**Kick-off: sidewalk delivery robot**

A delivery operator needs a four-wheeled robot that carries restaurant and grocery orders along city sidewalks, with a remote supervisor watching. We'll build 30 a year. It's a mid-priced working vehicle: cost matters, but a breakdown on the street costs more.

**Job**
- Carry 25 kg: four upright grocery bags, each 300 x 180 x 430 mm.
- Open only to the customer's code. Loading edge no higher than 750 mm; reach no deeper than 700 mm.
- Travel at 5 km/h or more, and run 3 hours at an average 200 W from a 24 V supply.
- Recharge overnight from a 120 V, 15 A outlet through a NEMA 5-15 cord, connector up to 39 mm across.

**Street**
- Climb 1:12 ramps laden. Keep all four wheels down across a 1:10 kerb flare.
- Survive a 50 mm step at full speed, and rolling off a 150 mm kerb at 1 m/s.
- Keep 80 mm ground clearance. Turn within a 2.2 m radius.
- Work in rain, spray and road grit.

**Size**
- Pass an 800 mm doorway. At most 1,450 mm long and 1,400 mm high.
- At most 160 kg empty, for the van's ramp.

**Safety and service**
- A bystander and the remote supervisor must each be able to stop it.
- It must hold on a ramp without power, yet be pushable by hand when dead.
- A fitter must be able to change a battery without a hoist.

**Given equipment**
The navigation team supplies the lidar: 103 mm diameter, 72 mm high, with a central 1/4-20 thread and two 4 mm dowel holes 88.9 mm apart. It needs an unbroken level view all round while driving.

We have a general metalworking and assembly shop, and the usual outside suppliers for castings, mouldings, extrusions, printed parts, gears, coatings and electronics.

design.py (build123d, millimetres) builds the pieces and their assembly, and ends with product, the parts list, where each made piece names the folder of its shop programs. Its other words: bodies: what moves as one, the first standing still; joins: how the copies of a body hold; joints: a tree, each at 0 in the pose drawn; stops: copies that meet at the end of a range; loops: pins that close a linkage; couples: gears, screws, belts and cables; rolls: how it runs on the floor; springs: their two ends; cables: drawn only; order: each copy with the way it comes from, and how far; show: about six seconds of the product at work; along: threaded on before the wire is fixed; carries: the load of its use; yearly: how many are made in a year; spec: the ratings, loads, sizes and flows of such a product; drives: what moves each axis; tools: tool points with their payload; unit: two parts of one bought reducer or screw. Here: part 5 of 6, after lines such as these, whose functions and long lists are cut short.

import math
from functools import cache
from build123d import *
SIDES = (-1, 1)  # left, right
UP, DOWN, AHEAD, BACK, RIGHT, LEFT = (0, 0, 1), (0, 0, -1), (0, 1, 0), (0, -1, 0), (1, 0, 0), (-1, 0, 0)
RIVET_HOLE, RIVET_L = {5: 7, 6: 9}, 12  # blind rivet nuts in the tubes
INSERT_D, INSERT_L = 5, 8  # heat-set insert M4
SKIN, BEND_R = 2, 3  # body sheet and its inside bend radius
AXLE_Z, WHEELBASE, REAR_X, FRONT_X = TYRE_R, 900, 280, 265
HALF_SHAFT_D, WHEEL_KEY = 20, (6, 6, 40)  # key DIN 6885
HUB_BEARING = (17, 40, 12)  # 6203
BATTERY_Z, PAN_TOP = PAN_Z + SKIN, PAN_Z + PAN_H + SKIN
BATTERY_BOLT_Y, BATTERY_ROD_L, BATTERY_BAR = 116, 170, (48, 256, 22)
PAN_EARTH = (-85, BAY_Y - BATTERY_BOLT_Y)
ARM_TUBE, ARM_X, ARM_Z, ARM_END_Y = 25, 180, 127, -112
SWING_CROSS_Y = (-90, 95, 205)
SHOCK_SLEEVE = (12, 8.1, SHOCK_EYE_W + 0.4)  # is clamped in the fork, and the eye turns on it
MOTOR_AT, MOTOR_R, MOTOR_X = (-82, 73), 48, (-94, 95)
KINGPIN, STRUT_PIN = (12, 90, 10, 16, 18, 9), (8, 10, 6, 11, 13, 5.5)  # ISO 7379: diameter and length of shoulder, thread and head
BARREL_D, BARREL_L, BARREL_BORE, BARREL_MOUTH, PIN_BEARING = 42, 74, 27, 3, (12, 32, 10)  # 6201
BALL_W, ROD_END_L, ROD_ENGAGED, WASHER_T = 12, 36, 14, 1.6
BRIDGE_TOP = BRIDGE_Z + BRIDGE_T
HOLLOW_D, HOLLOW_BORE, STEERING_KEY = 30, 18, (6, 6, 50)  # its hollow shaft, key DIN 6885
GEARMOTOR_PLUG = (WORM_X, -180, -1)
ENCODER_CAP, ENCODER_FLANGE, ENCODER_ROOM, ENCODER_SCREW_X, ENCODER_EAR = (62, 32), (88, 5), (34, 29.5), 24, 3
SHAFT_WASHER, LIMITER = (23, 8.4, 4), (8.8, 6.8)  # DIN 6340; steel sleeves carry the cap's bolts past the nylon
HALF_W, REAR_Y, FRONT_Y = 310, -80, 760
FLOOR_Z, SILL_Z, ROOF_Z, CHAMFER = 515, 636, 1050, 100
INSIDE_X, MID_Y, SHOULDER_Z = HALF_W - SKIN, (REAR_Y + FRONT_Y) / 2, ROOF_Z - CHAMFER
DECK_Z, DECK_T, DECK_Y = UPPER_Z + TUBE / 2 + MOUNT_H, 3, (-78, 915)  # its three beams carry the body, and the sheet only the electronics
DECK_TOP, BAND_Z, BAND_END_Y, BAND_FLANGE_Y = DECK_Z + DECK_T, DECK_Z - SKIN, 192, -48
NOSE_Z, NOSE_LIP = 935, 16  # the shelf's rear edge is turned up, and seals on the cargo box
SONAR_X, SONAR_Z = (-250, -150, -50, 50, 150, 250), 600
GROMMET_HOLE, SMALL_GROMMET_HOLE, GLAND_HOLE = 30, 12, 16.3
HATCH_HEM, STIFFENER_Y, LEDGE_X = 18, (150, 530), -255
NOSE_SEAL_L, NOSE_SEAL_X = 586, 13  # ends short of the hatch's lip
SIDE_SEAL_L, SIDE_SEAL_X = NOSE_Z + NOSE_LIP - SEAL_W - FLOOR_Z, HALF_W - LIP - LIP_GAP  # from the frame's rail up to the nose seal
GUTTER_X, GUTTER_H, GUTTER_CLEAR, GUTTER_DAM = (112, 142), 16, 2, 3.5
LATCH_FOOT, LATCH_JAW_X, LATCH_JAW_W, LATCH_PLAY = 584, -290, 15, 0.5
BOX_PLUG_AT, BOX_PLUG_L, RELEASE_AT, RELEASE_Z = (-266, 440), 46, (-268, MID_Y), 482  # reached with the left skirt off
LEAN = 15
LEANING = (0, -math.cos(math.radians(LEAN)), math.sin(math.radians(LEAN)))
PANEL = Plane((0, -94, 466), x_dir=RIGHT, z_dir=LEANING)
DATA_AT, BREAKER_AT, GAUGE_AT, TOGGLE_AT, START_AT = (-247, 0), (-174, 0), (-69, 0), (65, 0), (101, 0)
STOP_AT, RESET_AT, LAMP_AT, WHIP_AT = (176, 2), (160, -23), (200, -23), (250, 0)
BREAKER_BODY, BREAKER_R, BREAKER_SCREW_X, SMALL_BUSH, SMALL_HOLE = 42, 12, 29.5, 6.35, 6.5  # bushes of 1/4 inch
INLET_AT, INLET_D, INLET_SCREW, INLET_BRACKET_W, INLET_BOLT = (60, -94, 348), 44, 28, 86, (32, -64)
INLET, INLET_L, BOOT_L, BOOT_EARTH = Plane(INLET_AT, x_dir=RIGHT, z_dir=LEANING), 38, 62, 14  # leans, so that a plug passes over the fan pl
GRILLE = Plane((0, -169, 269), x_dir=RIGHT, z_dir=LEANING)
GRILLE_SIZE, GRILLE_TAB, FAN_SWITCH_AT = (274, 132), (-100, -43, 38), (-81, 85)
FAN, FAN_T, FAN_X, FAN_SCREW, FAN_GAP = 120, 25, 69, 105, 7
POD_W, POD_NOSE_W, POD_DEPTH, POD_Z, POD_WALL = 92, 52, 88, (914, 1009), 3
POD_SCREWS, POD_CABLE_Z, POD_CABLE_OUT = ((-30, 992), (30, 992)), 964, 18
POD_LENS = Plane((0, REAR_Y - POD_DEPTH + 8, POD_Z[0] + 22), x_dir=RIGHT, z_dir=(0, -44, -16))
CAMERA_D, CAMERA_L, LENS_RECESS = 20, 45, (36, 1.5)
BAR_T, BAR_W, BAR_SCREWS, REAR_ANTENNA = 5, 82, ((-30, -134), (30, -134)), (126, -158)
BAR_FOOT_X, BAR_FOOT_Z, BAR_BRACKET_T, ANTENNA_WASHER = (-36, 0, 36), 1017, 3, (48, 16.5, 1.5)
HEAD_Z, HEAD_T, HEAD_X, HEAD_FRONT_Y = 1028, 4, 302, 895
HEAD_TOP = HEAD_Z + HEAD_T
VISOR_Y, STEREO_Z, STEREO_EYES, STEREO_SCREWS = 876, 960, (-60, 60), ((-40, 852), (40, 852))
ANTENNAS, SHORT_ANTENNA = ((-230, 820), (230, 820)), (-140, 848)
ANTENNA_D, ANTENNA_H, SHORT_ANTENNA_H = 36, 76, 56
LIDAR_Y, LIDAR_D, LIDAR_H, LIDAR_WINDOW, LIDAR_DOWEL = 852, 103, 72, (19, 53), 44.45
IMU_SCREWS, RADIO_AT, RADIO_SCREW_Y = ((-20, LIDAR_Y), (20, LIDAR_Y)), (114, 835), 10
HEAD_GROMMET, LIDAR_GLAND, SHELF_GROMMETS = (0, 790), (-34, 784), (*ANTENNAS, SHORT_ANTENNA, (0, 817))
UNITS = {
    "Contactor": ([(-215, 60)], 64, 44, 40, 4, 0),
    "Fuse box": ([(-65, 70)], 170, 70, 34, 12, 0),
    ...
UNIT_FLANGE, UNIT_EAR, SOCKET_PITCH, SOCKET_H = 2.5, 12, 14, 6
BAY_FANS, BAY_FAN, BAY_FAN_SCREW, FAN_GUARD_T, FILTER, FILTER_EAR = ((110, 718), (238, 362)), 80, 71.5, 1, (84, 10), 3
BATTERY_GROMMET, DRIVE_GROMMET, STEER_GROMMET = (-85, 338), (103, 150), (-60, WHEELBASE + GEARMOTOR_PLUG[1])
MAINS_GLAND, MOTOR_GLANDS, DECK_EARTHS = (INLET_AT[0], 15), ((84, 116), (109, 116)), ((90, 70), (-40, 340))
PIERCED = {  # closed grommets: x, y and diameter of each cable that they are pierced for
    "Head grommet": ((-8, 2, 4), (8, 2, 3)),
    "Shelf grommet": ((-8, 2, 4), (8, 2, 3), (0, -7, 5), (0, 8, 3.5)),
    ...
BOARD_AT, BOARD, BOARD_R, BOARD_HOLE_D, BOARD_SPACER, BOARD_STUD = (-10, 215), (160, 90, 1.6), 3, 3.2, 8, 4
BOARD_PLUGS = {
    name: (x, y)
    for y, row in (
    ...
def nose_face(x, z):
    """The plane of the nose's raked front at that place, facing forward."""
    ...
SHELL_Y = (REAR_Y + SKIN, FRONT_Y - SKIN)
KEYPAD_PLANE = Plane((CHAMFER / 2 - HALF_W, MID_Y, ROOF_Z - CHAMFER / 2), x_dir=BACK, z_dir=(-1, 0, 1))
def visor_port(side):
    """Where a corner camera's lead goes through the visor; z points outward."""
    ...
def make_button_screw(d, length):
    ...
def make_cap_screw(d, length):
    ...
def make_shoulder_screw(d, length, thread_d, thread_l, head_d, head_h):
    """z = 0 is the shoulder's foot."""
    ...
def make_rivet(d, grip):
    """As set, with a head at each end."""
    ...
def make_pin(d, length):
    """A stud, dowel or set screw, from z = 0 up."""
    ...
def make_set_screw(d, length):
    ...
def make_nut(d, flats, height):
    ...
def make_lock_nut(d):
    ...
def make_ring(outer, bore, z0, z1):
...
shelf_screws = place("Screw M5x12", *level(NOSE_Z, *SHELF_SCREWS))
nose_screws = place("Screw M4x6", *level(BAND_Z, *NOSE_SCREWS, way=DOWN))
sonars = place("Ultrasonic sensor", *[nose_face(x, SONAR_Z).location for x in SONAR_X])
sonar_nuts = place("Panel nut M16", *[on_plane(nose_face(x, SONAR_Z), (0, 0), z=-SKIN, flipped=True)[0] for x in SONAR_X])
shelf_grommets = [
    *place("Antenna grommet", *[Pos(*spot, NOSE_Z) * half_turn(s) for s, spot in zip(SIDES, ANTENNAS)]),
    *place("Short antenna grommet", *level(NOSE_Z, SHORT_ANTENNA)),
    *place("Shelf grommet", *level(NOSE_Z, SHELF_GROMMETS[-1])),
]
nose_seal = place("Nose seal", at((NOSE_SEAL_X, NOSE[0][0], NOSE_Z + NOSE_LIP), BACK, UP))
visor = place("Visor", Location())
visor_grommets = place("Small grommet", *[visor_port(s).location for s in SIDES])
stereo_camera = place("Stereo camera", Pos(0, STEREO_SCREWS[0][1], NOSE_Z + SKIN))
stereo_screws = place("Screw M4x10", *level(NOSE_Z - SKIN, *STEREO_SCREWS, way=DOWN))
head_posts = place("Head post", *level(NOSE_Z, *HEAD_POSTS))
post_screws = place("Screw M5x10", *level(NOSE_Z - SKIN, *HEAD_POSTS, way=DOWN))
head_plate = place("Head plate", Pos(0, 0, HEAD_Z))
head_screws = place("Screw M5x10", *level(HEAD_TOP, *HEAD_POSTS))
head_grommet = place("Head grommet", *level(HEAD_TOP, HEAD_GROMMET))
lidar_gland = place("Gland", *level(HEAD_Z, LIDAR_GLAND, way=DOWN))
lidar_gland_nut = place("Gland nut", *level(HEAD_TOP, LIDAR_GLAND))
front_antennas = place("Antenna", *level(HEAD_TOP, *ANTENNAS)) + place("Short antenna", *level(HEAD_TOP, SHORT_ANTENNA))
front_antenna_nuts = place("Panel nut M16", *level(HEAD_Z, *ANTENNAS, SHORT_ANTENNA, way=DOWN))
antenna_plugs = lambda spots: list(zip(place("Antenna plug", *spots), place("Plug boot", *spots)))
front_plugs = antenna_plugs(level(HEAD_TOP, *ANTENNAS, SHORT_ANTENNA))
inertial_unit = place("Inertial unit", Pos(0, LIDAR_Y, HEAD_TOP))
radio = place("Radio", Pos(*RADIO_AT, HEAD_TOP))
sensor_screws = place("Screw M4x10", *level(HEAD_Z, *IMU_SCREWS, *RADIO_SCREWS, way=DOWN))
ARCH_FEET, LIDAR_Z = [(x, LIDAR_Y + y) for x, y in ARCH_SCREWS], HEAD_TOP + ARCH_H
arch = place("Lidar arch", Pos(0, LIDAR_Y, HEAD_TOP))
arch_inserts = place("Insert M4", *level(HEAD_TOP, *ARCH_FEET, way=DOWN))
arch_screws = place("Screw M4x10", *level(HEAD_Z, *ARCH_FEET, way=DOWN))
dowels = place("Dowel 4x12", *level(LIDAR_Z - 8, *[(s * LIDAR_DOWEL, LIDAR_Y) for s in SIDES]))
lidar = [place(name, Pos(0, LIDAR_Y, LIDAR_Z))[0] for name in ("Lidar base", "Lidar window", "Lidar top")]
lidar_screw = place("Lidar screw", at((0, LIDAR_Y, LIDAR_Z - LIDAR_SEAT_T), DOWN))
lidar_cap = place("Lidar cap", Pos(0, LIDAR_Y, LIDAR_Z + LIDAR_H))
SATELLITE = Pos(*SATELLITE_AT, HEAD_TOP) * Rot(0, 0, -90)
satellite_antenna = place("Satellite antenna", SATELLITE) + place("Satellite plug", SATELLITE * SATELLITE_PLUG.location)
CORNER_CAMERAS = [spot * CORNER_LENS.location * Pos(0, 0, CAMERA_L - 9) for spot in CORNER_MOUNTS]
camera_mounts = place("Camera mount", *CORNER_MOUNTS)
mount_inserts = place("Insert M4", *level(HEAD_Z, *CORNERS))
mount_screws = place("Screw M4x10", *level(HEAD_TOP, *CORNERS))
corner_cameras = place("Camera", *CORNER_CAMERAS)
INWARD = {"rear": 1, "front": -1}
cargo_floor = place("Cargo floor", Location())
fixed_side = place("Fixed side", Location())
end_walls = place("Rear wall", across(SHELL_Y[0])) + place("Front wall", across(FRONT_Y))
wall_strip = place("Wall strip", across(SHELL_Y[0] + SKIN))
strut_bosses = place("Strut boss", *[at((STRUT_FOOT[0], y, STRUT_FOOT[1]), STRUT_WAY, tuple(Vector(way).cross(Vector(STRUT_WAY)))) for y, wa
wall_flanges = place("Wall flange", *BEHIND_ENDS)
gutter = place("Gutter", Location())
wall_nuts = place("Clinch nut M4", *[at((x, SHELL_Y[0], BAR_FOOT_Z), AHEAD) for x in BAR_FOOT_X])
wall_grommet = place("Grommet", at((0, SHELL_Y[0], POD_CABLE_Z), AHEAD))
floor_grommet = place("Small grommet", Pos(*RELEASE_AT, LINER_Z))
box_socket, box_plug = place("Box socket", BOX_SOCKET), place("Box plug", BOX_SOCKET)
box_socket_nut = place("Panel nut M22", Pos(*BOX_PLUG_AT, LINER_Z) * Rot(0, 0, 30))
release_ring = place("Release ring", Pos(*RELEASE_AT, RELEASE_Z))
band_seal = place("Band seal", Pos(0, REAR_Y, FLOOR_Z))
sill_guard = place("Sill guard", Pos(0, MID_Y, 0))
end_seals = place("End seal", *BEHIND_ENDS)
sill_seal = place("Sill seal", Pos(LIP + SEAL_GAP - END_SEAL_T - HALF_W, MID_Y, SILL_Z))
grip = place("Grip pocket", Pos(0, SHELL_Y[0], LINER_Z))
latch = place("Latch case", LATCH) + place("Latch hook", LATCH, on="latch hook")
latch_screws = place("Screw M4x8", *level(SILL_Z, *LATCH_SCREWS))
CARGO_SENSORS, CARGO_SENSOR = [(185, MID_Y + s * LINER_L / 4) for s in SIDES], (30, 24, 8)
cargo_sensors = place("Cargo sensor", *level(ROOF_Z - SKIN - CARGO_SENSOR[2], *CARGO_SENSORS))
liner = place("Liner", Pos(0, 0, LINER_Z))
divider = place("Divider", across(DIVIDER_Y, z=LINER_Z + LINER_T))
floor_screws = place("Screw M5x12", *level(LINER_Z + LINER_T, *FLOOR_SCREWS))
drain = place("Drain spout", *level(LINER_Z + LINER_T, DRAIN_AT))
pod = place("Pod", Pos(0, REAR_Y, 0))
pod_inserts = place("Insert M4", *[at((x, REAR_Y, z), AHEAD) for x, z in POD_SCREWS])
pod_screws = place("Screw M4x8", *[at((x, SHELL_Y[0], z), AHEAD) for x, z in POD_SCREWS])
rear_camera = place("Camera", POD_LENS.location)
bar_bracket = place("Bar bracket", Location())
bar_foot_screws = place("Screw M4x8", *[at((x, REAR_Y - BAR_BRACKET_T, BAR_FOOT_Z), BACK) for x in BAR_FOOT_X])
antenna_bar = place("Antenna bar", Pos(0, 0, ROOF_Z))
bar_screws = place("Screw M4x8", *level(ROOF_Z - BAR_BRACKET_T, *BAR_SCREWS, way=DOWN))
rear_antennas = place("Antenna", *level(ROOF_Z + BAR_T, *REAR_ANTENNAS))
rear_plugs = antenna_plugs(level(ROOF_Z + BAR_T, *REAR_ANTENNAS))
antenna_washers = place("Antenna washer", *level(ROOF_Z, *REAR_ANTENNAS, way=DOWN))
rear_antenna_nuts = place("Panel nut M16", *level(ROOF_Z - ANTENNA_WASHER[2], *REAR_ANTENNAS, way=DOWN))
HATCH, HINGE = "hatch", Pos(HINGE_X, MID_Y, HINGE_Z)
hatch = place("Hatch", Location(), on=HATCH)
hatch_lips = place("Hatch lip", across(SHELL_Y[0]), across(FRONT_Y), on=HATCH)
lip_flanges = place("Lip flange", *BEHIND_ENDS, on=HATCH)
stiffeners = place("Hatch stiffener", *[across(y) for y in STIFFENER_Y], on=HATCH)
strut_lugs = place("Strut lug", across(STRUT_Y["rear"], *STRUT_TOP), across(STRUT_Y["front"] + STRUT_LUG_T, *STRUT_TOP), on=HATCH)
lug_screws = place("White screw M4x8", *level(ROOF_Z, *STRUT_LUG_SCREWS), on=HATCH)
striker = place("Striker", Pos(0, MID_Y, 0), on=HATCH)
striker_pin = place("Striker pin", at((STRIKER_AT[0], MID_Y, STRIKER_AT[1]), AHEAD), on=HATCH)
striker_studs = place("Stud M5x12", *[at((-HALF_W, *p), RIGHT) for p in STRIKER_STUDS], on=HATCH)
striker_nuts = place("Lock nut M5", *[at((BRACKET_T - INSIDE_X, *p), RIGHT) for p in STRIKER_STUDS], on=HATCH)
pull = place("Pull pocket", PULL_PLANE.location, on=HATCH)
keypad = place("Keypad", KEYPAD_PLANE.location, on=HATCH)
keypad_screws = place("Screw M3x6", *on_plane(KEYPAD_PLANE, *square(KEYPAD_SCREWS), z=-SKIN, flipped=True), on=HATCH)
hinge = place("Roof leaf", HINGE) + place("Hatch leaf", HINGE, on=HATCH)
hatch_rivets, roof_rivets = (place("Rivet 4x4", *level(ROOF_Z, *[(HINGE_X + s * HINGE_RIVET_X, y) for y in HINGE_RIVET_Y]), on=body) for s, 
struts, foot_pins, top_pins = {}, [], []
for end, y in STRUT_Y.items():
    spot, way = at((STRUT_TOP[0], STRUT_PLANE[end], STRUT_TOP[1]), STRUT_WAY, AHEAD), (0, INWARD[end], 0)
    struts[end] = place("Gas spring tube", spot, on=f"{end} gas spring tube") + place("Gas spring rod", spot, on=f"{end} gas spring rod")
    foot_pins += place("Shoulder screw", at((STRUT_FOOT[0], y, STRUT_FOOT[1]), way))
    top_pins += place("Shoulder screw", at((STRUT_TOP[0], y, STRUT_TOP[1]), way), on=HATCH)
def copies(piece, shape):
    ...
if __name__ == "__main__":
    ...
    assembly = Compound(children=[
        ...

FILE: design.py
        *copies("Damper sleeve", make_ring(*SHOCK_SLEEVE[:2], 0, SHOCK_SLEEVE[2])),  # Damper sleeve
        *copies("Bump rubber", make_bump_rubber()),  # Bump rubber
        *copies("Gas spring tube", make_strut_tube()),  # Gas spring tube
        *copies("Gas spring rod", make_strut_rod()),  # Gas spring rod
        *copies("Rod end", make_rod_end()),  # Rod end
        *copies("Rod end ball", make_rod_ball()),  # Rod end ball
        *copies("Steering gearmotor", make_gearmotor()),  # Steering gearmotor
        *copies("Gearmotor output", make_gearmotor_output()),  # Gearmotor output
        *copies("Steering worm", make_steering_worm()),  # Steering worm
        *copies("Crank cap", make_crank_cap()),  # Crank cap
        *copies("Worm wheel", make_worm_wheel()),  # Worm wheel
        *copies("Clutch cone", make_clutch_cone()),  # Clutch cone
        *copies("Clutch spring", make_clutch_spring()),  # Clutch spring
        *copies("Clutch nut", make_clutch_nut()),  # Clutch nut
        *copies("Steering encoder", make_steering_encoder()),  # Steering encoder
        *copies("Magnet screw", make_magnet_screw()),  # Magnet screw
        *copies("Roof leaf", make_hinge_leaf(1)),  # Roof leaf
        *copies("Hatch leaf", make_hinge_leaf(-1)),  # Hatch leaf
        *copies("End seal", make_end_seal()),  # End seal
        *copies("Sill seal", make_straight_seal(SHELL_Y[1] - SHELL_Y[0])),  # Sill seal
        *copies("Nose seal", make_straight_seal(NOSE_SEAL_L)),  # Nose seal
        *copies("Side seal", make_straight_seal(SIDE_SEAL_L)),  # Side seal
        *copies("Seam tape", make_seam_tape()),  # Seam tape
        *copies("Band seal", make_band_seal()),  # Band seal
        *copies("Sill guard", make_sill_guard()),  # Sill guard
        *copies("Latch case", make_latch_case()),  # Latch case
        *copies("Latch hook", make_latch_hook()),  # Latch hook
        *copies("Release ring", make_release_ring()),  # Release ring
        *copies("Box socket", make_box_socket()),  # Box socket
        *copies("Box plug", make_box_plug()),  # Box plug
        *copies("Keypad", make_keypad()),  # Keypad
        *copies("Cargo sensor", make_box(*CARGO_SENSOR)),  # Cargo sensor
        *copies("Stop button", make_stop_button()),  # Stop button
        *copies("Data socket", make_data_socket()),  # Data socket
        *copies("Breaker", make_breaker()),  # Breaker
        *copies("Battery gauge", make_gauge()),  # Battery gauge
        *copies("Start button", make_start_button()),  # Start button
        *copies("Toggle switch", make_small_switch(11)),  # Toggle switch
        *copies("Reset button", make_small_switch(3)),  # Reset button
        *copies("Status lamp", make_lamp()),  # Status lamp
        *copies("Whip antenna", make_whip()),  # Whip antenna
        *copies("Mains inlet", make_inlet()),  # Mains inlet
        *copies("Inlet boot", make_inlet_boot()),  # Inlet boot
        *copies("Ultrasonic sensor", make_sonar()),  # Ultrasonic sensor
        *copies("Antenna", make_antenna(ANTENNA_H)),  # Antenna
        *copies("Antenna plug", make_antenna_plug()),  # Antenna plug
        *copies("Plug boot", make_plug_boot()),  # Plug boot
        *copies("Antenna washer", make_ring(*ANTENNA_WASHER[:2], 0, ANTENNA_WASHER[2])),  # Antenna washer
        *copies("Short antenna", make_antenna(SHORT_ANTENNA_H)),  # Short antenna
        *copies("Motor fan", make_fan(FAN, FAN_SCREW)),  # Motor fan

        *copies("Bay fan", make_fan(BAY_FAN, BAY_FAN_SCREW)),  # Bay fan
        *copies("Fan guard", make_fan_guard()),  # Fan guard
        *copies("Fan filter", make_fan_filter()),  # Fan filter
        *copies("Fan spacer", make_ring(8, 4.3, 0, FAN_GAP)),  # Fan spacer
        *copies("Camera", make_camera()),  # Camera
        *copies("Stereo camera", make_stereo_camera()),  # Stereo camera
        *copies("Lidar base", make_lidar_base()),  # Lidar base
        *copies("Lidar window", make_lidar_window()),  # Lidar window
        *copies("Lidar top", make_lidar_top()),  # Lidar top
        *copies("Satellite antenna", make_satellite_antenna()),  # Satellite antenna
        *copies("Satellite plug", make_satellite_plug()),  # Satellite plug
        *copies("Inertial unit", make_inertial_unit()),  # Inertial unit
        *copies("Radio", make_radio()),  # Radio
        *copies("Battery", make_battery()),  # Battery
        *copies("Contactor", make_unit("Contactor")),  # Contactor
        *copies("Fuse box", make_unit("Fuse box")),  # Fuse box
        *copies("Branch fuse", make_unit("Branch fuse")),  # Branch fuse
        *copies("Charger", make_unit("Charger")),  # Charger
        *copies("Drive controller", make_unit("Drive controller")),  # Drive controller
        *copies("Stop receiver", make_unit("Stop receiver")),  # Stop receiver
        *copies("Converter", make_unit("Converter")),  # Converter
        *copies("Steering controller", make_unit("Steering controller")),  # Steering controller
        *copies("Router", make_unit("Router")),  # Router
        *copies("Modem", make_unit("Modem")),  # Modem
        *copies("Computer", make_unit("Computer")),  # Computer
        *copies("Pin bearing inner", make_inner_ring(*PIN_BEARING)),  # Pin bearing inner
        *copies("Pin bearing outer", make_outer_ring(*PIN_BEARING)),  # Pin bearing outer
        *copies("Hub bearing inner", make_inner_ring(*HUB_BEARING)),  # Hub bearing inner
        *copies("Hub bearing outer", make_outer_ring(*HUB_BEARING)),  # Hub bearing outer
        *copies("Wheel key", make_key(*WHEEL_KEY)),  # Wheel key
        *copies("Steering key", make_key(*STEERING_KEY)),  # Steering key
        *copies("Gland", make_gland()),  # Gland
        *copies("Gland nut", make_nut(16, 19, 3)),  # Gland nut
        *copies("Battery lug", make_lug(*BATTERY_LUG)),  # Battery lug
        *copies("Terminal fuse", make_lug(*TERMINAL_FUSE)),  # Terminal fuse
        *copies("Earth lug", make_lug(*EARTH_LUG)),  # Earth lug
        *copies("Drain spout", make_drain_spout()),  # Drain spout
        *copies("Grommet", make_grommet(GROMMET_HOLE)),  # Grommet
        *copies("Small grommet", make_grommet(SMALL_GROMMET_HOLE)),  # Small grommet
        *copies("Head grommet", make_grommet(GROMMET_HOLE, PIERCED["Head grommet"])),  # Head grommet
        *copies("Shelf grommet", make_grommet(GROMMET_HOLE, PIERCED["Shelf grommet"])),  # Shelf grommet
        *copies("Antenna grommet", make_grommet(GROMMET_HOLE, PIERCED["Antenna grommet"])),  # Antenna grommet
        *copies("Short antenna grommet", make_grommet(GROMMET_HOLE, PIERCED["Short antenna grommet"])),  # Short antenna grommet
        *copies("Battery grommet", make_grommet(GROMMET_HOLE, PIERCED["Battery grommet"])),  # Battery grommet
        *copies("Drive grommet", make_grommet(GROMMET_HOLE, PIERCED["Drive grommet"])),  # Drive grommet
        *copies("Steering grommet", make_grommet(GROMMET_HOLE, PIERCED["Steering grommet"])),  # Steering grommet
        *copies("Rivet nut M5", make_ring(RIVET_HOLE[5], 5, -RIVET_L, 0)),  # Rivet nut M5
        *copies("Rivet nut M6", make_ring(RIVET_HOLE[6], 6, -RIVET_L, 0)),  # Rivet nut M6
        *copies("Rubber mount", make_rubber_mount()),  # Rubber mount
        *copies("Mount stud", make_mount_stud()),  # Mount stud
        *copies("Board spacer", make_board_spacer()),  # Board spacer
        *copies("Screw M3x6", make_button_screw(3, 6)),  # Screw M3x6
        *copies("Screw M4x6", make_button_screw(4, 6)),  # Screw M4x6
        *copies("Screw M4x8", make_button_screw(4, 8)),  # Screw M4x8
        *copies("Screw M4x10", make_button_screw(4, 10)),  # Screw M4x10
        *copies("Screw M4x30", make_button_screw(4, 30)),  # Screw M4x30
        *copies("Screw M5x10", make_button_screw(5, 10)),  # Screw M5x10
        *copies("Screw M5x12", make_button_screw(5, 12)),  # Screw M5x12
        *copies("Screw M6x10", make_button_screw(6, 10)),  # Screw M6x10
        *copies("White screw M4x8", make_button_screw(4, 8)),  # White screw M4x8
        *copies("White screw M4x40", make_button_screw(4, 40)),  # White screw M4x40
        *copies("White screw M5x8", make_button_screw(5, 8)),  # White screw M5x8
        *copies("White screw M5x12", make_button_screw(5, 12)),  # White screw M5x12
        *copies("Bolt M6x16", make_cap_screw(6, 16)),  # Bolt M6x16
        *copies("Bolt M8x30", make_cap_screw(8, 30)),  # Bolt M8x30
        *copies("Bolt M8x35", make_cap_screw(8, 35)),  # Bolt M8x35
        *copies("Bolt M8x45", make_cap_screw(8, 45)),  # Bolt M8x45
        *copies("Bolt M10x60", make_cap_screw(10, 60)),  # Bolt M10x60
        *copies("Bolt M10x80", make_cap_screw(10, 80)),  # Bolt M10x80
        *copies("Kingpin", make_shoulder_screw(*KINGPIN)),  # Kingpin
        *copies("Lidar screw", make_cap_screw(6.35, 15.9)),  # Lidar screw
        *copies("Shoulder screw", make_shoulder_screw(*STRUT_PIN)),  # Shoulder screw
        *copies("Rivet 4x4", make_rivet(4, 2 * SKIN)),  # Rivet 4x4
        *copies("Set screw M4x8", make_set_screw(4, 8)),  # Set screw M4x8
        *copies("Stud M5x12", make_pin(5, 12)),  # Stud M5x12
        *copies("Dowel 4x12", make_pin(4, 12)),  # Dowel 4x12
        *copies("Battery rod", make_set_screw(6, BATTERY_ROD_L)),  # Battery rod
        *copies("Lock nut M4", make_lock_nut(4)),  # Lock nut M4
        *copies("Lock nut M5", make_lock_nut(5)),  # Lock nut M5
        *copies("Lock nut M6", make_lock_nut(6)),  # Lock nut M6
        *copies("Lock nut M8", make_lock_nut(8)),  # Lock nut M8
        *copies("Lock nut M10", make_lock_nut(10)),  # Lock nut M10
        *copies("Lock nut M12", make_lock_nut(12)),  # Lock nut M12
        *copies("Thin nut M8", make_nut(8, 13, 4)),  # Thin nut M8
        *copies("Panel nut M22", make_nut(22, 27, 4)),  # Panel nut M22
        *copies("Panel nut M16", make_nut(16, 19, 3)),  # Panel nut M16
        *copies("Small panel nut", make_nut(SMALL_BUSH, 9, 2)),  # Small panel nut
        *copies("Gauge ring", make_ring(60, 52, 0, 6)),  # Gauge ring
        *copies("Clinch nut M3", make_clinch_nut(3, 6.3, 1.5)),  # Clinch nut M3
        *copies("Clinch nut M5", make_clinch_nut(5, 8.7, 2)),  # Clinch nut M5
        *copies("Clinch nut M4", make_clinch_nut(4, 7.9, 2)),  # Clinch nut M4
        *copies("Clinch nut M6", make_clinch_nut(6, 11, 4)),  # Clinch nut M6
        *copies("Insert M4", make_ring(INSERT_D, 4, -INSERT_L, 0)),  # Insert M4
        *copies("Washer M8", make_ring(16, 8.4, 0, WASHER_T)),  # Washer M8
        *copies("Shaft washer", make_ring(*SHAFT_WASHER[:2], 0, SHAFT_WASHER[2])),  # Shaft washer
        *copies("Limiter", make_ring(*LIMITER, 0, ENCODER_FLANGE[1])),  # Limiter
        *copies("Washer M10", make_ring(20, 10.5, 0, 2)),  # Washer M10
        *copies("Washer M12", make_ring(24, 13, 0, 2.5)),  # Washer M12
    ])


# ======== Cables

LANES = (470, 475, 480, 485)  # heights at which cables cross the deck, under the body frame


def run(body, d, *points):
    """A cable's way through these corners, each bent to a radius of over three diameters."""
    points = [Vector(p) for p in points]
    ways = [(b - a).normalized() for a, b in zip(points, points[1:])]
    through = [(points[0], ways[0])]
    for p, before, after in zip(points[1:], ways, ways[1:]):
        reach = 3.2 * d * math.tan(math.radians(before.get_angle(after)) / 2)
        if reach > 0.2:
            through += [(p - before * reach, before), (p + after * reach, after)]
    through.append((points[-1], ways[-1]))
    return [[body, [round(v, 2) for v in p], [round(v, 3) for v in way]] for p, way in through]


def lead(d, colour, *points, then=None):
    """A cable on the chassis; then: the body and points by which it goes on after a free loop."""
    return {"d": d, "finish": f"{colour} rubber", "through": run("chassis", d, *points) + (run(then[0], d, *then[1:]) if then else [])}


def jumper(body, d, *points):
    return {"d": d, "finish": "black rubber", "through": run(body, d, *points)}


def socket(name, k, copy=0):
    spots, _, width, height, sockets, _ = UNITS[name]
    x, y = unit_sockets(width, sockets)[k]
    return spots[copy][0] + x, spots[copy][1] + y, DECK_TOP + height + SOCKET_H


def plug(name):
    return BOARD_AT[0] + BOARD_PLUGS[name][0], BOARD_AT[1] + BOARD_PLUGS[name][1], BOARD_Z + BOARD[2]


def crossing(a, b, lane):
    """Over the deck from above a to above b, square to its edges where there is room."""
    z, middle = LANES[lane], (a[1] + b[1]) / 2
    jog = [(a[0], middle, z), (b[0], middle, z)] if abs(a[0] - b[0]) > 50 and abs(a[1] - b[1]) > 100 else []
    return [(a[0], a[1], z), *jog, (b[0], b[1], z)]


def link(d, colour, a, b, lane):
    return lead(d, colour, a, *crossing(a, b, lane), b)


def from_panel(spot, depth, b, lane):
    start, bend = (PANEL.from_local_coords((*spot, -z)) for z in (depth, depth + 12))
    return [start, bend, *crossing((spot[0], 5), b, lane), b]


def shifted(spot, dx=0, dy=0):
    return spot[0] + dx, spot[1] + dy


def down_the_nose(spot, b, lane):
    return [*crossing(spot, b, lane), b]


def to_arm(d, colour, a, hole, lane, x, *points):
    """Hangs from the deck in a slack loop to the swing arm's cross member by the pivot, where the arm moves least, and is tied along the arm from there."""
    high, low = DECK_Z - 8 * d, ARM_TOP + d / 2 + 1
    return lead(d, colour, a, *crossing(a, hole, lane), (*hole, high), (hole[0], ARM_LOOP_Y, high), then=(ARM, (x, ARM_LOOP_Y, low), (x, SWING_CROSS_Y[1] - ARM_TUBE, low), *points))


def motor_plug(name, x, reach=MOTOR_R + 6):
    z = AXLE_Z + MOTOR_AT[1]
    return [x, (DRIVE_PLUGS[name], 10, z), (DRIVE_PLUGS[name], MOTOR_AT[0] + reach, z)]


def to_beam(d, colour, a, hole, lane, x, z, *points):
    """Hangs from the deck in a slack loop behind the steering motor."""
    high = DECK_Z - 5 * d
    return lead(d, colour, a, *crossing(a, hole, lane), (*hole, high), (hole[0], BEAM_LOOP_Y, high), then=(BEAM_BODY, (x, BEAM_LOOP_Y, z), *points))


def barrel(spot, lug):
    """Where a cable leaves the lug that stands at this spot."""
    return tuple((spot * Pos(-lug[3], 0, lug[5])).position)


def from_battery(side, end):
    x, y, z = barrel(TERMINALS[side, end], TERMINAL_FUSE if (side, end) == PLUS_POLE else BATTERY_LUG)
    return [(x, y, z), (x, y, LOOP_Z)]


def behind_fans(x, v, z=0):
    return GRILLE.from_local_coords((x, v, -SKIN - FAN_GAP - FAN_T - z))


def behind_sonar(x, dx, z):
    return nose_face(x + dx, SONAR_Z).from_local_coords((0, 0, -24 - z))


def pierced(grommet, k, copy=0):
    """Where a grommet's k-th cable passes."""
    return tuple((PLACES[grommet][copy] * Pos(*PIERCED[grommet][k][:2])).position)[:2]


def into_box_socket(k, end):
    """Along the sill, under its ledge, and down into the socket; end is -1 from the rear and 1 from the front."""
    x, y = BOX_PLUG_AT
    return [(SILL_LANE + 5 * k, y + end * 45, SILL_LANE_Z), (x + 5 * k, y + end * 3.5, SILL_LANE_Z), (x + 5 * k, y + end * 3.5, FLOOR_Z + 14)]


def down_the_rear_wall(k):
    y, x = REAR_Y + 9, LEDGE_X + 20 + 5 * k
    return [(5 * k, y, POD_CABLE_Z), (5 * k, y, POD_CABLE_Z - 60), (x, y, 720), (x, y, SILL_Z - 16), (SILL_LANE + 5 * k, y, SILL_LANE_Z), *into_box_socket(k, -1)]


def down_the_front_wall(k):
    y = FRONT_Y - 12 - 5 * k
    return [(250, y, 900), (250, y, SILL_LANE_Z), (SILL_LANE + 5 * k, y, SILL_LANE_Z), *into_box_socket(k, 1)]


def from_box_plug(k, row, b):
    x, y, z = BOX_PLUG_AT[0] + 24, BOX_PLUG_AT[1] + 4.5 * k, FLOOR_Z - BOX_PLUG_L + 9.5 + 2.5 * row
    return [(x, y, z), (b[0], y, z), (*b[:2], z), b]

def rear_antenna_lead(s):
    x, y = s * REAR_ANTENNA[0], REAR_ANTENNA[1]
    in_pod = [(s * dx, REAR_Y - POD_CABLE_OUT, POD_CABLE_Z) for dx in (POD_W / 2 + 4, 5)]
    cable = lead(4, "black", *in_pod, *down_the_rear_wall(s))
    loop = [["chassis", [x, y, ROOF_Z + BAR_T - ANTENNA_PLUG], list(DOWN)], ["chassis", [x - s * 24, y + 24, POD_CABLE_Z + 2], [-s * 0.7, 0.65, -0.3]]]
    return {**cable, "through": loop + cable["through"]}


def corner_camera_lead(k, s):
    behind = lambda z: (CORNER_CAMERAS[k] * Pos(0, 0, -CAMERA_L - z)).position
    hole, port = pierced("Antenna grommet", 1, k), visor_port(s)
    return lead(2.5, "black", behind(0), behind(9), port.origin + port.z_dir * 2, port.origin - port.z_dir * 16, (*hole, 970), *down_the_nose(hole, socket("Computer", 5 + k), 1))


def through_head(k, b, lane):
    top, shelf = pierced("Head grommet", k), pierced("Shelf grommet", k)
    return [(*top, HEAD_TOP + 30 - 14 * k), (*top, HEAD_Z - 18), (*shelf, NOSE_Z + 22), *down_the_nose(shelf, b, lane)]


# Supply rails
#   24 V, 70 A: two 12 V 50 Ah batteries in series, through an 80 A fuse on the plus pole and the 70 A breaker to the fuse box (10 mm2).
#   120 V, 2.5 A: from the inlet, under its boot, through a gland to the charger's fused input.
#   Charging, 8 A (2.5 mm2): through a 15 A branch fuse to the breaker's battery stud, so that the batteries charge with the robot switched off.
#   Earth: from the inlet to a screw of its own on its bracket, from the charger to one in the deck, and from a third past the rubber mounts to the chassis.
#   24 V drives, 65 A peak: the contactor feeds the drive controller (55 A peak, 10 mm2) and, over 10 mm2, the other 15 A branch fuse,
#     which guards the steering controller (10 A peak) and its 1.5 mm2.
#   19 V 4 A computer, 12 V 2 A router, 12 V 2 A modem, 12 V 1.5 A lidar (through the router's injector): one converter each.
#   24 V, 4 A: the controller board, which makes its own 5 V for logic, encoders and ultrasonic sensors.
# Drives and their feedback
#   Drive motor: drive controller, two leads. Brake (0.6 A) and drive encoder: controller board, one cable each.
#   Steering gearmotor: steering controller. Steering encoder, motor fans and bay fans: controller board.
#   Latch motor (1.6 A peak, both ways) with its door and hook switches: the board's H-bridge.
# Stop loop: stop button, the charger's interlock (open while mains is on), stop receiver and freewheel switch lie in series in the 24 V of contactor coil and brake;
#   each cuts both drives and the brake's coil. The freewheel switch is on the third core of the brake's cable: with the rod set to push the robot can't drive,
#   the board reads the open loop, and the drive controller, fed by the turning motor, holds a rolling robot to a walk.
# Sensors: cameras, inertial unit, radio, keypad and cargo sensors on the computer; lidar and data socket on the router; antennas on the modem.
# The six leads of the cargo box end in the socket in its floor, and go on from the plug under it.
# Each cable that crosses a joint has a free loop, which is 20 mm or more longer than the straight line at both ends of the joint's range.
# A cable of several cores is drawn as one, and the ties that hold the cables to frame, walls and swing arm are left out
LOOP_Z, SILL_LANE, SILL_LANE_Z = BATTERY_TOP + 52, -280, 560
PLUS_HOLE, MINUS_HOLE, EARTH_HOLE = (pierced("Battery grommet", k) for k in range(3))
STEER_HOLE, LIDAR_HOLE, STEREO_HOLE = pierced("Steering grommet", 1), pierced("Shelf grommet", 2), pierced("Shelf grommet", 3)
MAINS_EARTH, STRAP_TOP, STRAP_FOOT, BRACKET_EARTH = (barrel(spot, EARTH_LUG) for spot in [*level(DECK_TOP, *DECK_EARTHS), *level(PAN_TOP, PAN_EARTH), INLET_LUG])
SENSOR_Z, KEYPAD_LEAD = ROOF_Z - SKIN - CARGO_SENSOR[2] / 2, KEYPAD_PLANE.from_local_coords((0, 0, -32))
STEER_PLUG, ARM_LOOP_Y, BEAM_LOOP_Y = GEARBOX.position + GEARMOTOR_PLUG, SWING_CROSS_Y[2] + ARM_TUBE / 2, 695
FREEWHEEL_LEAD = FREEWHEEL.position + (BRAKE_ROD_D + 2, FREEWHEEL_SWITCH[1] / 2, FREEWHEEL_SWITCH[2] / 2)
BRAKE_PLUG_TOP = Vector(FREEWHEEL_LEAD.X, MOTOR_AT[0] + MOTOR_R + 1, AXLE_Z + MOTOR_AT[1] + 6)
KEYPAD_LOOP_X, KEYPAD_LOOP_Y, KEYPAD_LEAD_Z = GUTTER_X[0] - 7, (705, 505), ROOF_Z - 8  # the loop hangs along the hinge, beside the gutter
CORD_TURN = INLET.from_local_coords((0, 0, (INLET_AT[1] - MAINS_GLAND[1]) / math.cos(math.radians(LEAN))))
EARTH_TURN = INLET.from_local_coords((0, BOOT_EARTH, -BOOT_L - 4))
CABLES = [
    lead(7, "black", *from_battery(-1, 1), *from_battery(1, 1)[::-1]),
    lead(7, "red", *from_battery(*PLUS_POLE), (*PLUS_HOLE, LOOP_Z), *from_panel(shifted(BREAKER_AT, -11), 34, (*PLUS_HOLE, LOOP_Z), 3)[-2::-1]),
    lead(7, "black", *from_battery(1, -1), (*MINUS_HOLE, LOOP_Z), *crossing(MINUS_HOLE, socket("Fuse box", 4), 1), socket("Fuse box", 4)),
    lead(7, "red", *from_panel(shifted(BREAKER_AT, 11), 34, socket("Fuse box", 1), 1)),
    link(7, "red", socket("Fuse box", 0), socket("Contactor", 3), 2),
    link(7, "red", socket("Contactor", 1), socket("Drive controller", 0), 2),
    link(7, "black", socket("Fuse box", 2), socket("Drive controller", 1), 0),
    link(7, "red", socket("Contactor", 0), socket("Branch fuse", 0), 1),
    link(4, "red", socket("Branch fuse", 1), socket("Steering controller", 0), 1),
    link(4, "black", socket("Fuse box", 3), socket("Steering controller", 1), 2),
    lead(7, "black", INLET.from_local_coords((0, 0, -INLET_L)), CORD_TURN, *crossing(MAINS_GLAND, socket("Charger", 0), 2), socket("Charger", 0)),
    lead(3, "green", INLET.from_local_coords((0, BOOT_EARTH, -INLET_L)), EARTH_TURN, (EARTH_TURN.X, EARTH_TURN.Y, 372), (*BRACKET_EARTH[:2], 372), BRACKET_EARTH),
    link(3.5, "green", socket("Charger", 1), MAINS_EARTH, 1),
    lead(3.5, "green", STRAP_TOP, *crossing(STRAP_TOP, EARTH_HOLE, 0), (*EARTH_HOLE, 300), (*STRAP_FOOT[:2], 240), STRAP_FOOT),
    link(4.5, "red", socket("Charger", 2), socket("Branch fuse", 1, 1), 0),
    lead(7, "red", *from_panel(shifted(BREAKER_AT, -11), 34, socket("Branch fuse", 0, 1), 1)),
    link(4.5, "black", socket("Charger", 3), socket("Fuse box", 11), 3),
    link(3.5, "yellow", socket("Charger", 4), plug("charger"), 1),
    link(4, "red", socket("Fuse box", 5), plug("supply"), 0),
    *[link(4, "red", socket("Fuse box", 7 + k), socket("Converter", 0, k), k) for k in range(4)],
    *[link(4, "red", socket("Converter", 1, k), socket(*load), 3 - k) for k, load in enumerate((("Modem", 3), ("Router", 1), ("Router", 4), ("Computer", 0)))],
    to_arm(7, "red", socket("Drive controller", 3), MOTOR_GLANDS[0], 3, *motor_plug("plus", 95)),
    to_arm(7, "black", socket("Drive controller", 4), MOTOR_GLANDS[1], 1, *motor_plug("minus", 104)),
    to_arm(3.5, "blue", plug("brake"), pierced("Drive grommet", 0), 0, *motor_plug("brake", 118)),
    to_arm(4, "yellow", plug("drive encoder"), pierced("Drive grommet", 1), 2, *motor_plug("encoder", 130, 30)),
    to_arm(3, "blue", plug("motor fans"), pierced("Drive grommet", 2), 1, 111, (111, 40, 225), (108, -30, 296), (108, -70, 296), behind_fans(108, 52, 14), behind_fans(108, 52)),
    jumper(ARM, 2.5, FREEWHEEL_LEAD, (FREEWHEEL_LEAD.X, BRAKE_PLUG_TOP.Y, FREEWHEEL_LEAD.Z), BRAKE_PLUG_TOP),
    jumper(ARM, 2.5, behind_fans(30, 52), behind_fans(30, 52, 9), behind_fans(-30, 52, 9), behind_fans(-30, 52)),
    jumper(ARM, 2.5, behind_fans(-108, 52), behind_fans(-108, 52, 9), behind_fans(*FAN_SWITCH_AT, 9), behind_fans(*FAN_SWITCH_AT, -16)),
    to_beam(6, "black", socket("Steering controller", 3), STEER_GROMMET, 1, STEER_PLUG.X, STEER_PLUG.Z - 24, STEER_PLUG - (0, 0, 24), STEER_PLUG),
    to_beam(4, "grey", plug("steering encoder"), STEER_HOLE, 3, 8, BRIDGE_TOP + 10, (8, 835, BRIDGE_TOP + 10), (0, 835, ENCODER_Z + 5), (0, WHEELBASE - 24, ENCODER_Z + 5)),
    link(3.5, "grey", plug("drive controller"), socket("Drive controller", 2), 0),
    link(3.5, "grey", plug("steering controller"), socket("Steering controller", 2), 3),
    link(3.5, "yellow", plug("contactor"), socket("Contactor", 2), 3),
    link(3.5, "yellow", plug("receiver"), socket("Stop receiver", 0), 0),
    link(4, "grey", plug("computer"), socket("Computer", 2), 1),
    link(5, "blue", socket("Computer", 1), socket("Router", 5), 2),
    link(5, "blue", socket("Router", 0), socket("Modem", 6), 0),
    link(3, "black", plug("bay fans"), (*shifted(BAY_FANS[1], 34, -26), DECK_TOP + FAN_T), 2),
    link(3, "black", (*shifted(BAY_FANS[1], -34, 26), DECK_TOP + FAN_T), (*shifted(BAY_FANS[0], 34, -26), DECK_TOP + FAN_T), 3),
    lead(4, "yellow", *from_panel(STOP_AT, 44, plug("stop button"), 3)),
    lead(3, "black", *from_panel(START_AT, 26, plug("start button"), 1)),
    lead(3, "black", *from_panel(TOGGLE_AT, 16, plug("mode switch"), 2)),
    lead(3, "black", *from_panel(RESET_AT, 16, plug("reset"), 2)),
    lead(3, "black", *from_panel(LAMP_AT, 16, plug("lamp"), 1)),
    lead(3, "black", *from_panel(WHIP_AT, 12, socket("Stop receiver", 1), 0)),
    lead(4, "grey", *from_panel(GAUGE_AT, 30, socket("Fuse box", 6), 0)),
    lead(5, "blue", *from_panel(DATA_AT, 24, socket("Router", 2), 3)),
    lead(4, "black", (BOX_PLUG_AT[0] + 5, MID_Y + 20, LATCH_FOOT), (BOX_PLUG_AT[0] + 5, MID_Y + 20, SILL_LANE_Z + 6), (*shifted(BOX_PLUG_AT, 5, 3.5), SILL_LANE_Z + 6), (*shifted(BOX_PLUG_AT, 5, 3.5), FLOOR_Z + 14)),
    lead(1.5, "red", (*RELEASE_AT, LATCH_FOOT), (*RELEASE_AT, RELEASE_Z)),  # the latch's release cord
    *[lead(d, "black", *from_box_plug(*way, b)) for d, way, b in (
        (4, (-1, -1), plug("latch")), (4, (1, -1), socket("Modem", 4)), (4, (1, 1), socket("Modem", 5)),
        (3, (0, 1), socket("Computer", 7)), (4, (0, -1), socket("Computer", 9)), (3, (-1, 1), socket("Computer", 10)),
    )],
    *[rear_antenna_lead(s) for s in SIDES],
    lead(3, "black", *[POD_LENS.from_local_coords((0, 0, -CAMERA_L - z)) for z in (0, 37)], *down_the_rear_wall(0)),
    lead(3, "black", (*shifted(CARGO_SENSORS[0], 0, 12), SENSOR_Z), (*shifted(CARGO_SENSORS[1], 0, -12), SENSOR_Z)),
    lead(3, "black", (*shifted(CARGO_SENSORS[1], 0, 12), SENSOR_Z), (*shifted(CARGO_SENSORS[1], 0, 60), SENSOR_Z), (250, FRONT_Y - 7, 985), *down_the_front_wall(-1)),
    lead(4, "black", *down_the_front_wall(0)[::-1], (200, KEYPAD_LOOP_Y[0], 1021), *[(KEYPAD_LOOP_X, KEYPAD_LOOP_Y[0], z) for z in (1021, 1007)],
         then=(HATCH, *[(KEYPAD_LOOP_X, KEYPAD_LOOP_Y[1], z) for z in (1028, KEYPAD_LEAD_Z)], (-200, KEYPAD_LOOP_Y[1], KEYPAD_LEAD_Z), KEYPAD_LEAD + (0, KEYPAD_LOOP_Y[1] - MID_Y, 0), KEYPAD_LEAD, KEYPAD_PLANE.from_local_coords((0, 0, -8)))),
    *[lead(4, "black", (*spot, HEAD_TOP - ANTENNA_PLUG), *down_the_nose(spot, socket("Modem", k), k)) for k, spot in enumerate((ANTENNAS[0], SHORT_ANTENNA, ANTENNAS[1]))],
    *[corner_camera_lead(k, s) for k, s in enumerate(SIDES)],
    lead(5, "yellow", (0, LIDAR_Y - LIDAR_D / 2 - 6, LIDAR_Z + 9), (0, 776, LIDAR_Z + 9), (0, 776, 1130), (*LIDAR_GLAND, 1070), (*LIDAR_GLAND, 990), (*LIDAR_HOLE, NOSE_Z + 14), *down_the_nose(LIDAR_HOLE, socket("Router", 3), 1)),
    lead(2.5, "yellow", *[(SATELLITE * SATELLITE_PLUG.location * Pos(0, 0, z)).position for z in (14, 30)], (140, 800, HEAD_TOP + 36), (14, 800, HEAD_TOP + 36), (14, LIDAR_Y - 35, HEAD_TOP + 36)),
    lead(4, "yellow", (-8, LIDAR_Y - 35, HEAD_TOP + 30), *through_head(0, socket("Computer", 4), 3)),
    lead(3, "black", (RADIO_AT[0] - 8, RADIO_AT[1] - 12, HEAD_TOP + 16), (RADIO_AT[0] - 20, RADIO_AT[1] - 12, HEAD_TOP + 16), (80, 800, HEAD_TOP + 16), *through_head(1, socket("Computer", 8), 2)),
    lead(3.5, "black", (0, STEREO_SCREWS[0][1] - 12, STEREO_Z), (*STEREO_HOLE, STEREO_Z), *down_the_nose(STEREO_HOLE, socket("Computer", 3), 0)),
    *[lead(3, "black", behind_sonar(a, 3, 0), behind_sonar(a, 3, 12), behind_sonar(b, -3, 12), behind_sonar(b, -3, 0)) for a, b in zip(SONAR_X, SONAR_X[1:])],
    lead(3, "black", behind_sonar(SONAR_X[0], -3, 0), behind_sonar(SONAR_X[0], -3, 14), *down_the_nose((SONAR_X[0] - 3, 872), plug("sonar"), 3)),
]


# ======== Order of assembly
# Each screw that has no lock nut gets medium threadlocker; earth lugs lie on bare metal.
# Weldments are coated before their bought parts go in, and cables are laid as their units go in; the steps leave both out


def put(copies, way=UP, travel=60):
    return [{"put": list(copies), "from": list(way), "travel": travel}]

def fit(copies, travel=40, sign=1):
    """Each copy comes along its own z, as a screw or a nut does; sign -1 from the other end."""
    by_way = {}
    for copy in copies:
        piece, _, number = copy.rpartition("-")
        way = Plane(PLACES[piece][int(number) - 1]).z_dir * sign
        by_way.setdefault(tuple(round(v, 4) + 0 for v in way), []).append(copy)
    return [step for way, some in by_way.items() for step in put(some, way, travel)]


def fit_each(copies, travel=40):
    """One at a time, where the hand has to find its way to each."""
    return [step for copy in copies for step in fit([copy], travel)]


def group(name, steps, way=UP, travel=100, path=None):
    return [{"group": name, "steps": steps}, {"put": [f"@{name}"], "path": path} if path else put([f"@{name}"], way, travel)[0]]


def both(key):
    return [copy for c in corners.values() for copy in c[key]]


def knuckle_steps(s):
    c, out = corners[s], (s, 0, 0)
    knuckle = put(c["clevis"]) + put(c["stub"], out) + put(c["arm"]) + put(c["stay"])
    return [
        *put(c["pin bearings"][0], DOWN), *put(c["barrel spacer"], UP, 80), *put(c["pin bearings"][1]), *fit(c["thrust"]),
        *group(f"{HAND[s]} knuckle", knuckle, out, 200), *fit(c["kingpin"], 115), *fit(c["kingpin washer"]), *fit(c["kingpin nut"]),
    ]


def front_wheel_steps(s):
    c, out = corners[s], (s, 0, 0)
    wheel = put(c["front wheel"]) + put(c["hub bearings"][0], (-s, 0, 0)) + put(c["hub spacer"], out) + put(c["hub bearings"][1], out)
    return [
        {"put": c["front fender"], "path": [[0, -22, 24], [s * 200, 0, 0]]}, *fit_each(c["front fender screws"], 20),
        *group(f"{HAND[s]} front wheel", wheel, out, 150), *fit(c["front washer"]), *fit(c["front nut"]),
    ]


def tie_rod_steps(s):
    c = corners[s]
    rod = put(c["tie rod"]) + fit(c["jam nuts"], sign=-1) + [step for end, joint, k in zip(c["rod ends"], c["balls"], SIDES) for step in put([end, *joint["ball"]], (k * s, 0, 0))]
    inner, outer = c["balls"]
    from_behind = lambda copies, lift: [{"put": copies, "path": [[0, 0, lift], [0, -100, 0], [0, 0, -200]]}]
    return [
        *from_behind(inner["washer"], 4), *fit(outer["washer"], 15), *group(f"{HAND[s]} tie rod", rod, path=[[0, 0, 4], [0, -140, 0], [s * 400, 0, 0]]),
        *fit_each(inner["bolt"] + outer["bolt"]), *from_behind(inner["nut"], 12), *fit(outer["nut"], 15),
    ]


def damper_steps(s):
    c = corners[s]
    damper = put(c["damper"] + c["bump rubber"] + c["damper sleeves"]) + fit(c["spring"], 160, -1) + fit(c["collar"], 60, -1) + fit(c["collar screw"])
    bolts = [{"put": [bolt], "path": [[s * 40, 0, 0], [0, k * 50, 0], [0, 0, -k * 150]]} for k, bolt in zip(SIDES, c["damper bolts"])]
    return [*group(f"{HAND[s]} damper", damper, AHEAD, 80), *bolts, *fit_each(c["damper nuts"], 20)]


chassis_steps = [
    *put(lower_crosses[:1]), *put(lower_rails, AHEAD), *put(lower_crosses[1:], AHEAD), *put(pivot_lugs, BACK),
    *group("floor pan", put(pan) + fit(pan_nuts + pan_earth_nut) + put(battery_rib)), *put(main_posts), *put(spine_cross), *put(spines, AHEAD), *put(skid, (0, 1, -1)),
    *put(saddle, AHEAD), *put(upper_rails), *put(upper_crosses), *put(top_lugs, DOWN), *fit(stop_nuts + mount_nuts), *[{"put": [pad], "path": [[0, -k * 10, 0], [0, 0, 60]]} for k, pad in zip(SIDES * 2, rub_pads)],
]
steering_gear_steps = [
    *put(steering_shaft), *put(pitman_arm, DOWN), *put(steering_key, RIGHT), *put(gearmotor + worm + worm_wheel + clutch, UP, 110), *fit(crank_cap), *put(shaft_washer), *fit(magnet_screw),
    *group("encoder cap", put(encoder_cap) + fit(cap_inserts + limiters)), *fit(cap_bolts), *put(steering_encoder), *fit(encoder_screws),
]
front_axle_steps = [
    *put(front_beam), *put(barrels, UP, 80), *put(beam_eye, AHEAD), *put(steering_stops, UP, 80), *put(bridge), *fit(beam_bushes, 20, -1), *fit(beam_sleeve, 60), *knuckle_steps(-1), *knuckle_steps(1),
    *group("steering gear", steering_gear_steps, path=[[0, 0, 3], [0, 300, 0]]), *fit_each(gearbox_bolts, 17), *tie_rod_steps(-1), *tie_rod_steps(1),
]
swing_arm_steps = [
    *put(swing_tubes[:1]), *put(swing_crosses, RIGHT), *put(swing_tubes[1:], RIGHT), *put(pivot_eyes, AHEAD), *put(foot_lugs), *fit(fender_stubs), *put(rear_stays), *put(clamp_sleeves, DOWN), *fit(fan_nuts),
    *fit(bushes, 20, -1), *fit(sleeves),
    {"put": transaxle, "path": [[0, -18, 70], [0, -280, 0]]},
    *put(axle_clamps), *fit(clamp_bolts), *fit(clamp_nuts),
    *put(both("rear fender"), UP, 100), *fit(both("rear fender screws"), 20),
]
fan_steps = [
    *put(fan_bracket), *put(fan_plate, LEANING), *fit(grille_screws), *fit(fan_screws, 50), *fit(fan_spacers), *fit(motor_fans, 33), *fit(fan_lock_nuts, 12), *fit(fan_switch, sign=-1), *fit(fan_switch_nut),
]
running_gear_steps = [
    *group("swing arm", swing_arm_steps, BACK, 350), *fit(pivot_bolts, 70), *fit(pivot_nuts), *damper_steps(-1), *damper_steps(1),
    *group("front axle", front_axle_steps, path=[[0, 0, 45], [0, 300, 0]]), *fit(beam_bolt, 90), *fit(beam_nut, 20), *front_wheel_steps(-1), *front_wheel_steps(1),
    *[step for s, c in corners.items() for step in put(c["key"], UP, 30) + put(c["rear wheel"], (s, 0, 0), 150)], *fit(both("rear washer")), *fit(both("rear nut")),
    *[step for mount in mounts for step in put(mount)], *put(pan_earth, UP, 260), *fit(pan_earth_screw, 260),
    *put(batteries[:1], LEFT, 320), *put(batteries[1:], RIGHT, 320), *put(battery_stops[:1], LEFT), *put(battery_stops[1:], RIGHT), *fit_each(stop_bolts),
    *fit(battery_rods, 260), *put(battery_bar, UP, 100), *fit(battery_nuts, 100), *put(terminal_lugs, UP, 100), *fit(terminal_screws, 100),
]
frame_steps = [
    *put(deck), *put(legs + seam_legs + uprights), *put(deck_beams), *put(frame_rails), *put(frame_crosses + top_cross), *put(seam_angles, BACK), *put(skirt_brackets + hangers, DOWN), *fit(bracket_nuts),
    *put(seam_tapes[:1], LEFT), *put(seam_tapes[1:], RIGHT), *fit(side_seals),
    *fit(cross_nuts + rail_nuts + upright_nuts + hanger_nuts), *put(deck_grommets), *fit(deck_glands), *fit(deck_gland_nuts), *fit(fan_filters), *fit(filter_screws),
]
service_panel_steps = [*put(service_panel), *fit(breaker_nuts), *fit(guards[:2]), *fit(guard_screws[:4]), *fit(fittings[:2], 60), *fit(fitting_nuts[:2]), *fit(breaker, 50), *fit(breaker_screws)]
switch_panel_steps = [*put(switch_panel), *fit(guards[2:]), *fit(guard_screws[4:]), *fit(fittings[2:], 60), *fit(fitting_nuts[2:]), *fit(switches, sign=-1), *fit(switch_nuts)]
nose_steps = [*put(nose), *fit(sonars), *fit(sonar_nuts), *put(shelf_grommets), *fit(nose_seal), *put(visor), *fit(visor_grommets, 15), *put(stereo_camera), *fit(stereo_screws), *put(head_posts), *fit(post_screws)]
lidar_steps = [*put(arch), *fit(arch_inserts), *put(dowels), *put(lidar), *fit(lidar_screw, 150), *put(lidar_cap)]
head_steps = [
    *put(head_plate), *put(head_grommet), *fit(lidar_gland), *fit(lidar_gland_nut), *put(front_antennas), *fit(front_antenna_nuts), *[step for pair in front_plugs for step in put(pair, DOWN)],
    *put(satellite_antenna), *put(inertial_unit + radio), *fit(sensor_screws), *group("lidar", lidar_steps), *fit(arch_screws),
    *[step for k in range(2) for step in group(f"corner camera {k + 1}", put([camera_mounts[k]]) + fit([mount_inserts[k]]) + fit([corner_cameras[k]]), DOWN)], *fit(mount_screws),
]
cargo_steps = [
    *put(cargo_floor), *put(fixed_side, RIGHT), *put(end_walls[:1], BACK), *put(end_walls[1:], AHEAD), *put(gutter, LEFT), *put(wall_strip, AHEAD),
    *put(strut_bosses[:1] + wall_flanges[:1], AHEAD), *put(strut_bosses[1:] + wall_flanges[1:], BACK), *fit(wall_nuts), *fit(wall_grommet + floor_grommet),
    *put(end_seals, (-1, 0, 1)), *put(sill_seal), *put(sill_guard, (-1, 0, 1)), *put(band_seal, DOWN), *fit(box_socket), {"put": box_socket_nut, "path": [[0, 0, 20], [60, 0, 0], [0, 0, 200], [-300, 0, 0]]},
    *put(grip, AHEAD), *put(latch, RIGHT), *fit(latch_screws), *put(cargo_sensors, DOWN),
    *group("pod", put(pod) + fit(pod_inserts) + fit(rear_camera, 60), BACK), *fit(pod_screws),
    *group("antenna bar", put(bar_bracket) + put(antenna_bar) + fit(bar_screws) + put(rear_antennas) + fit(antenna_washers) + fit(rear_antenna_nuts) + put(rear_plugs[0], DOWN) + put(rear_plugs[1], DOWN), BACK), *fit(bar_foot_screws),
    *put(hinge, LEFT, 100), *fit(roof_rivets),
]
hatch_steps = [
    *put(hatch), *put(hatch_lips[:1], BACK), *put(hatch_lips[1:], AHEAD), *put(lip_flanges[:1], AHEAD), *put(lip_flanges[1:], BACK), *put(stiffeners, (1, 0, -0.3)), *fit(striker_studs, sign=-1),
    *group("striker", put(striker) + put(striker_pin, AHEAD, 70), RIGHT), *fit(striker_nuts), *put(pull, RIGHT), *fit(keypad), *fit(keypad_screws),
]
body_steps = [
    *group("body frame", frame_steps, UP, 300), *fit(deck_nuts), *put(units + bay_fans + board_spacers + deck_earths, UP, 30), *put(fan_guards, UP, 30),
    *fit(unit_screws + bay_fan_screws + deck_earth_screws, 150), *put(board, UP, 120), *fit(board_screws),
    *group("band", put(band_tail) + fit(band_nuts, 10) + put(band_sides[:1], LEFT) + put(band_sides[1:], RIGHT), BACK, 300), *fit(band_screws), *fit(panel_gasket),
    *group("service panel", service_panel_steps, LEANING), *group("switch panel", switch_panel_steps, LEANING), *fit(panel_screws),
    *group("inlet bracket", put(inlet_bracket) + fit(inlet_nuts), BACK, 60), *fit_each(inlet_bolts, 20), *fit(inlet_earth, 20), *fit(inlet_earth_screw, 20),
    *fit(inlet, 45), *fit(inlet_screws, 20), {"put": inlet_boot, "path": [list(INLET.z_dir * -38), [-80, 0, 0], [0, -200, 0]]},
    *group("fan plate", fan_steps, BACK), *fit(fan_bolts),
    *group("nose", nose_steps, AHEAD, 200), *fit(shelf_screws), *fit(nose_screws), *group("sensor head", head_steps), *fit(head_screws),
    *group("cargo box", cargo_steps, path=[[0, -3, 3], [0, 0, 600]]), {"put": box_plug, "path": [[0, 0, -26], [-120, 0, 0]]}, *put(release_ring, LEFT, 100),
    *put(skirts[:1], LEFT), *put(skirts[1:], RIGHT), *fit(skirt_screws),
    *group("liner", put(liner) + put(divider), path=[[0, 0, 160], [-640, 0, 0]]), {"put": floor_screws, "path": [[0, 0, 160], [-640, 0, 0]]}, {"put": drain, "path": [[0, 0, 270], [-640, 0, 0]]},
    *[step for k, (end, strut) in enumerate(struts.items()) for step in group(f"{end} gas spring", put([strut_lugs[k]]) + put(strut, (0, INWARD[end], 0)) + fit([top_pins[k]]), (0, INWARD[end], 0))],
    *fit_each(foot_pins), {"group": "hatch", "steps": hatch_steps},
    {"put": ["@hatch"], "path": [[200 * PIN_WAY.X, 0, 200 * PIN_WAY.Y]], "aside": {latch[1]: [20, 0, 7]}}, *fit(hatch_rivets + lug_screws),  # the hook stands open
]


# ======== Joins within a body


def pairs(firsts, seconds, how):
    """Each of the firsts with its share of the seconds."""
    share = len(seconds) // len(firsts)
    return [[firsts[k // share], second, how] for k, second in enumerate(seconds)]


def meet(firsts, seconds, how):
    return [[a, b, how] for a in firsts for b in seconds]
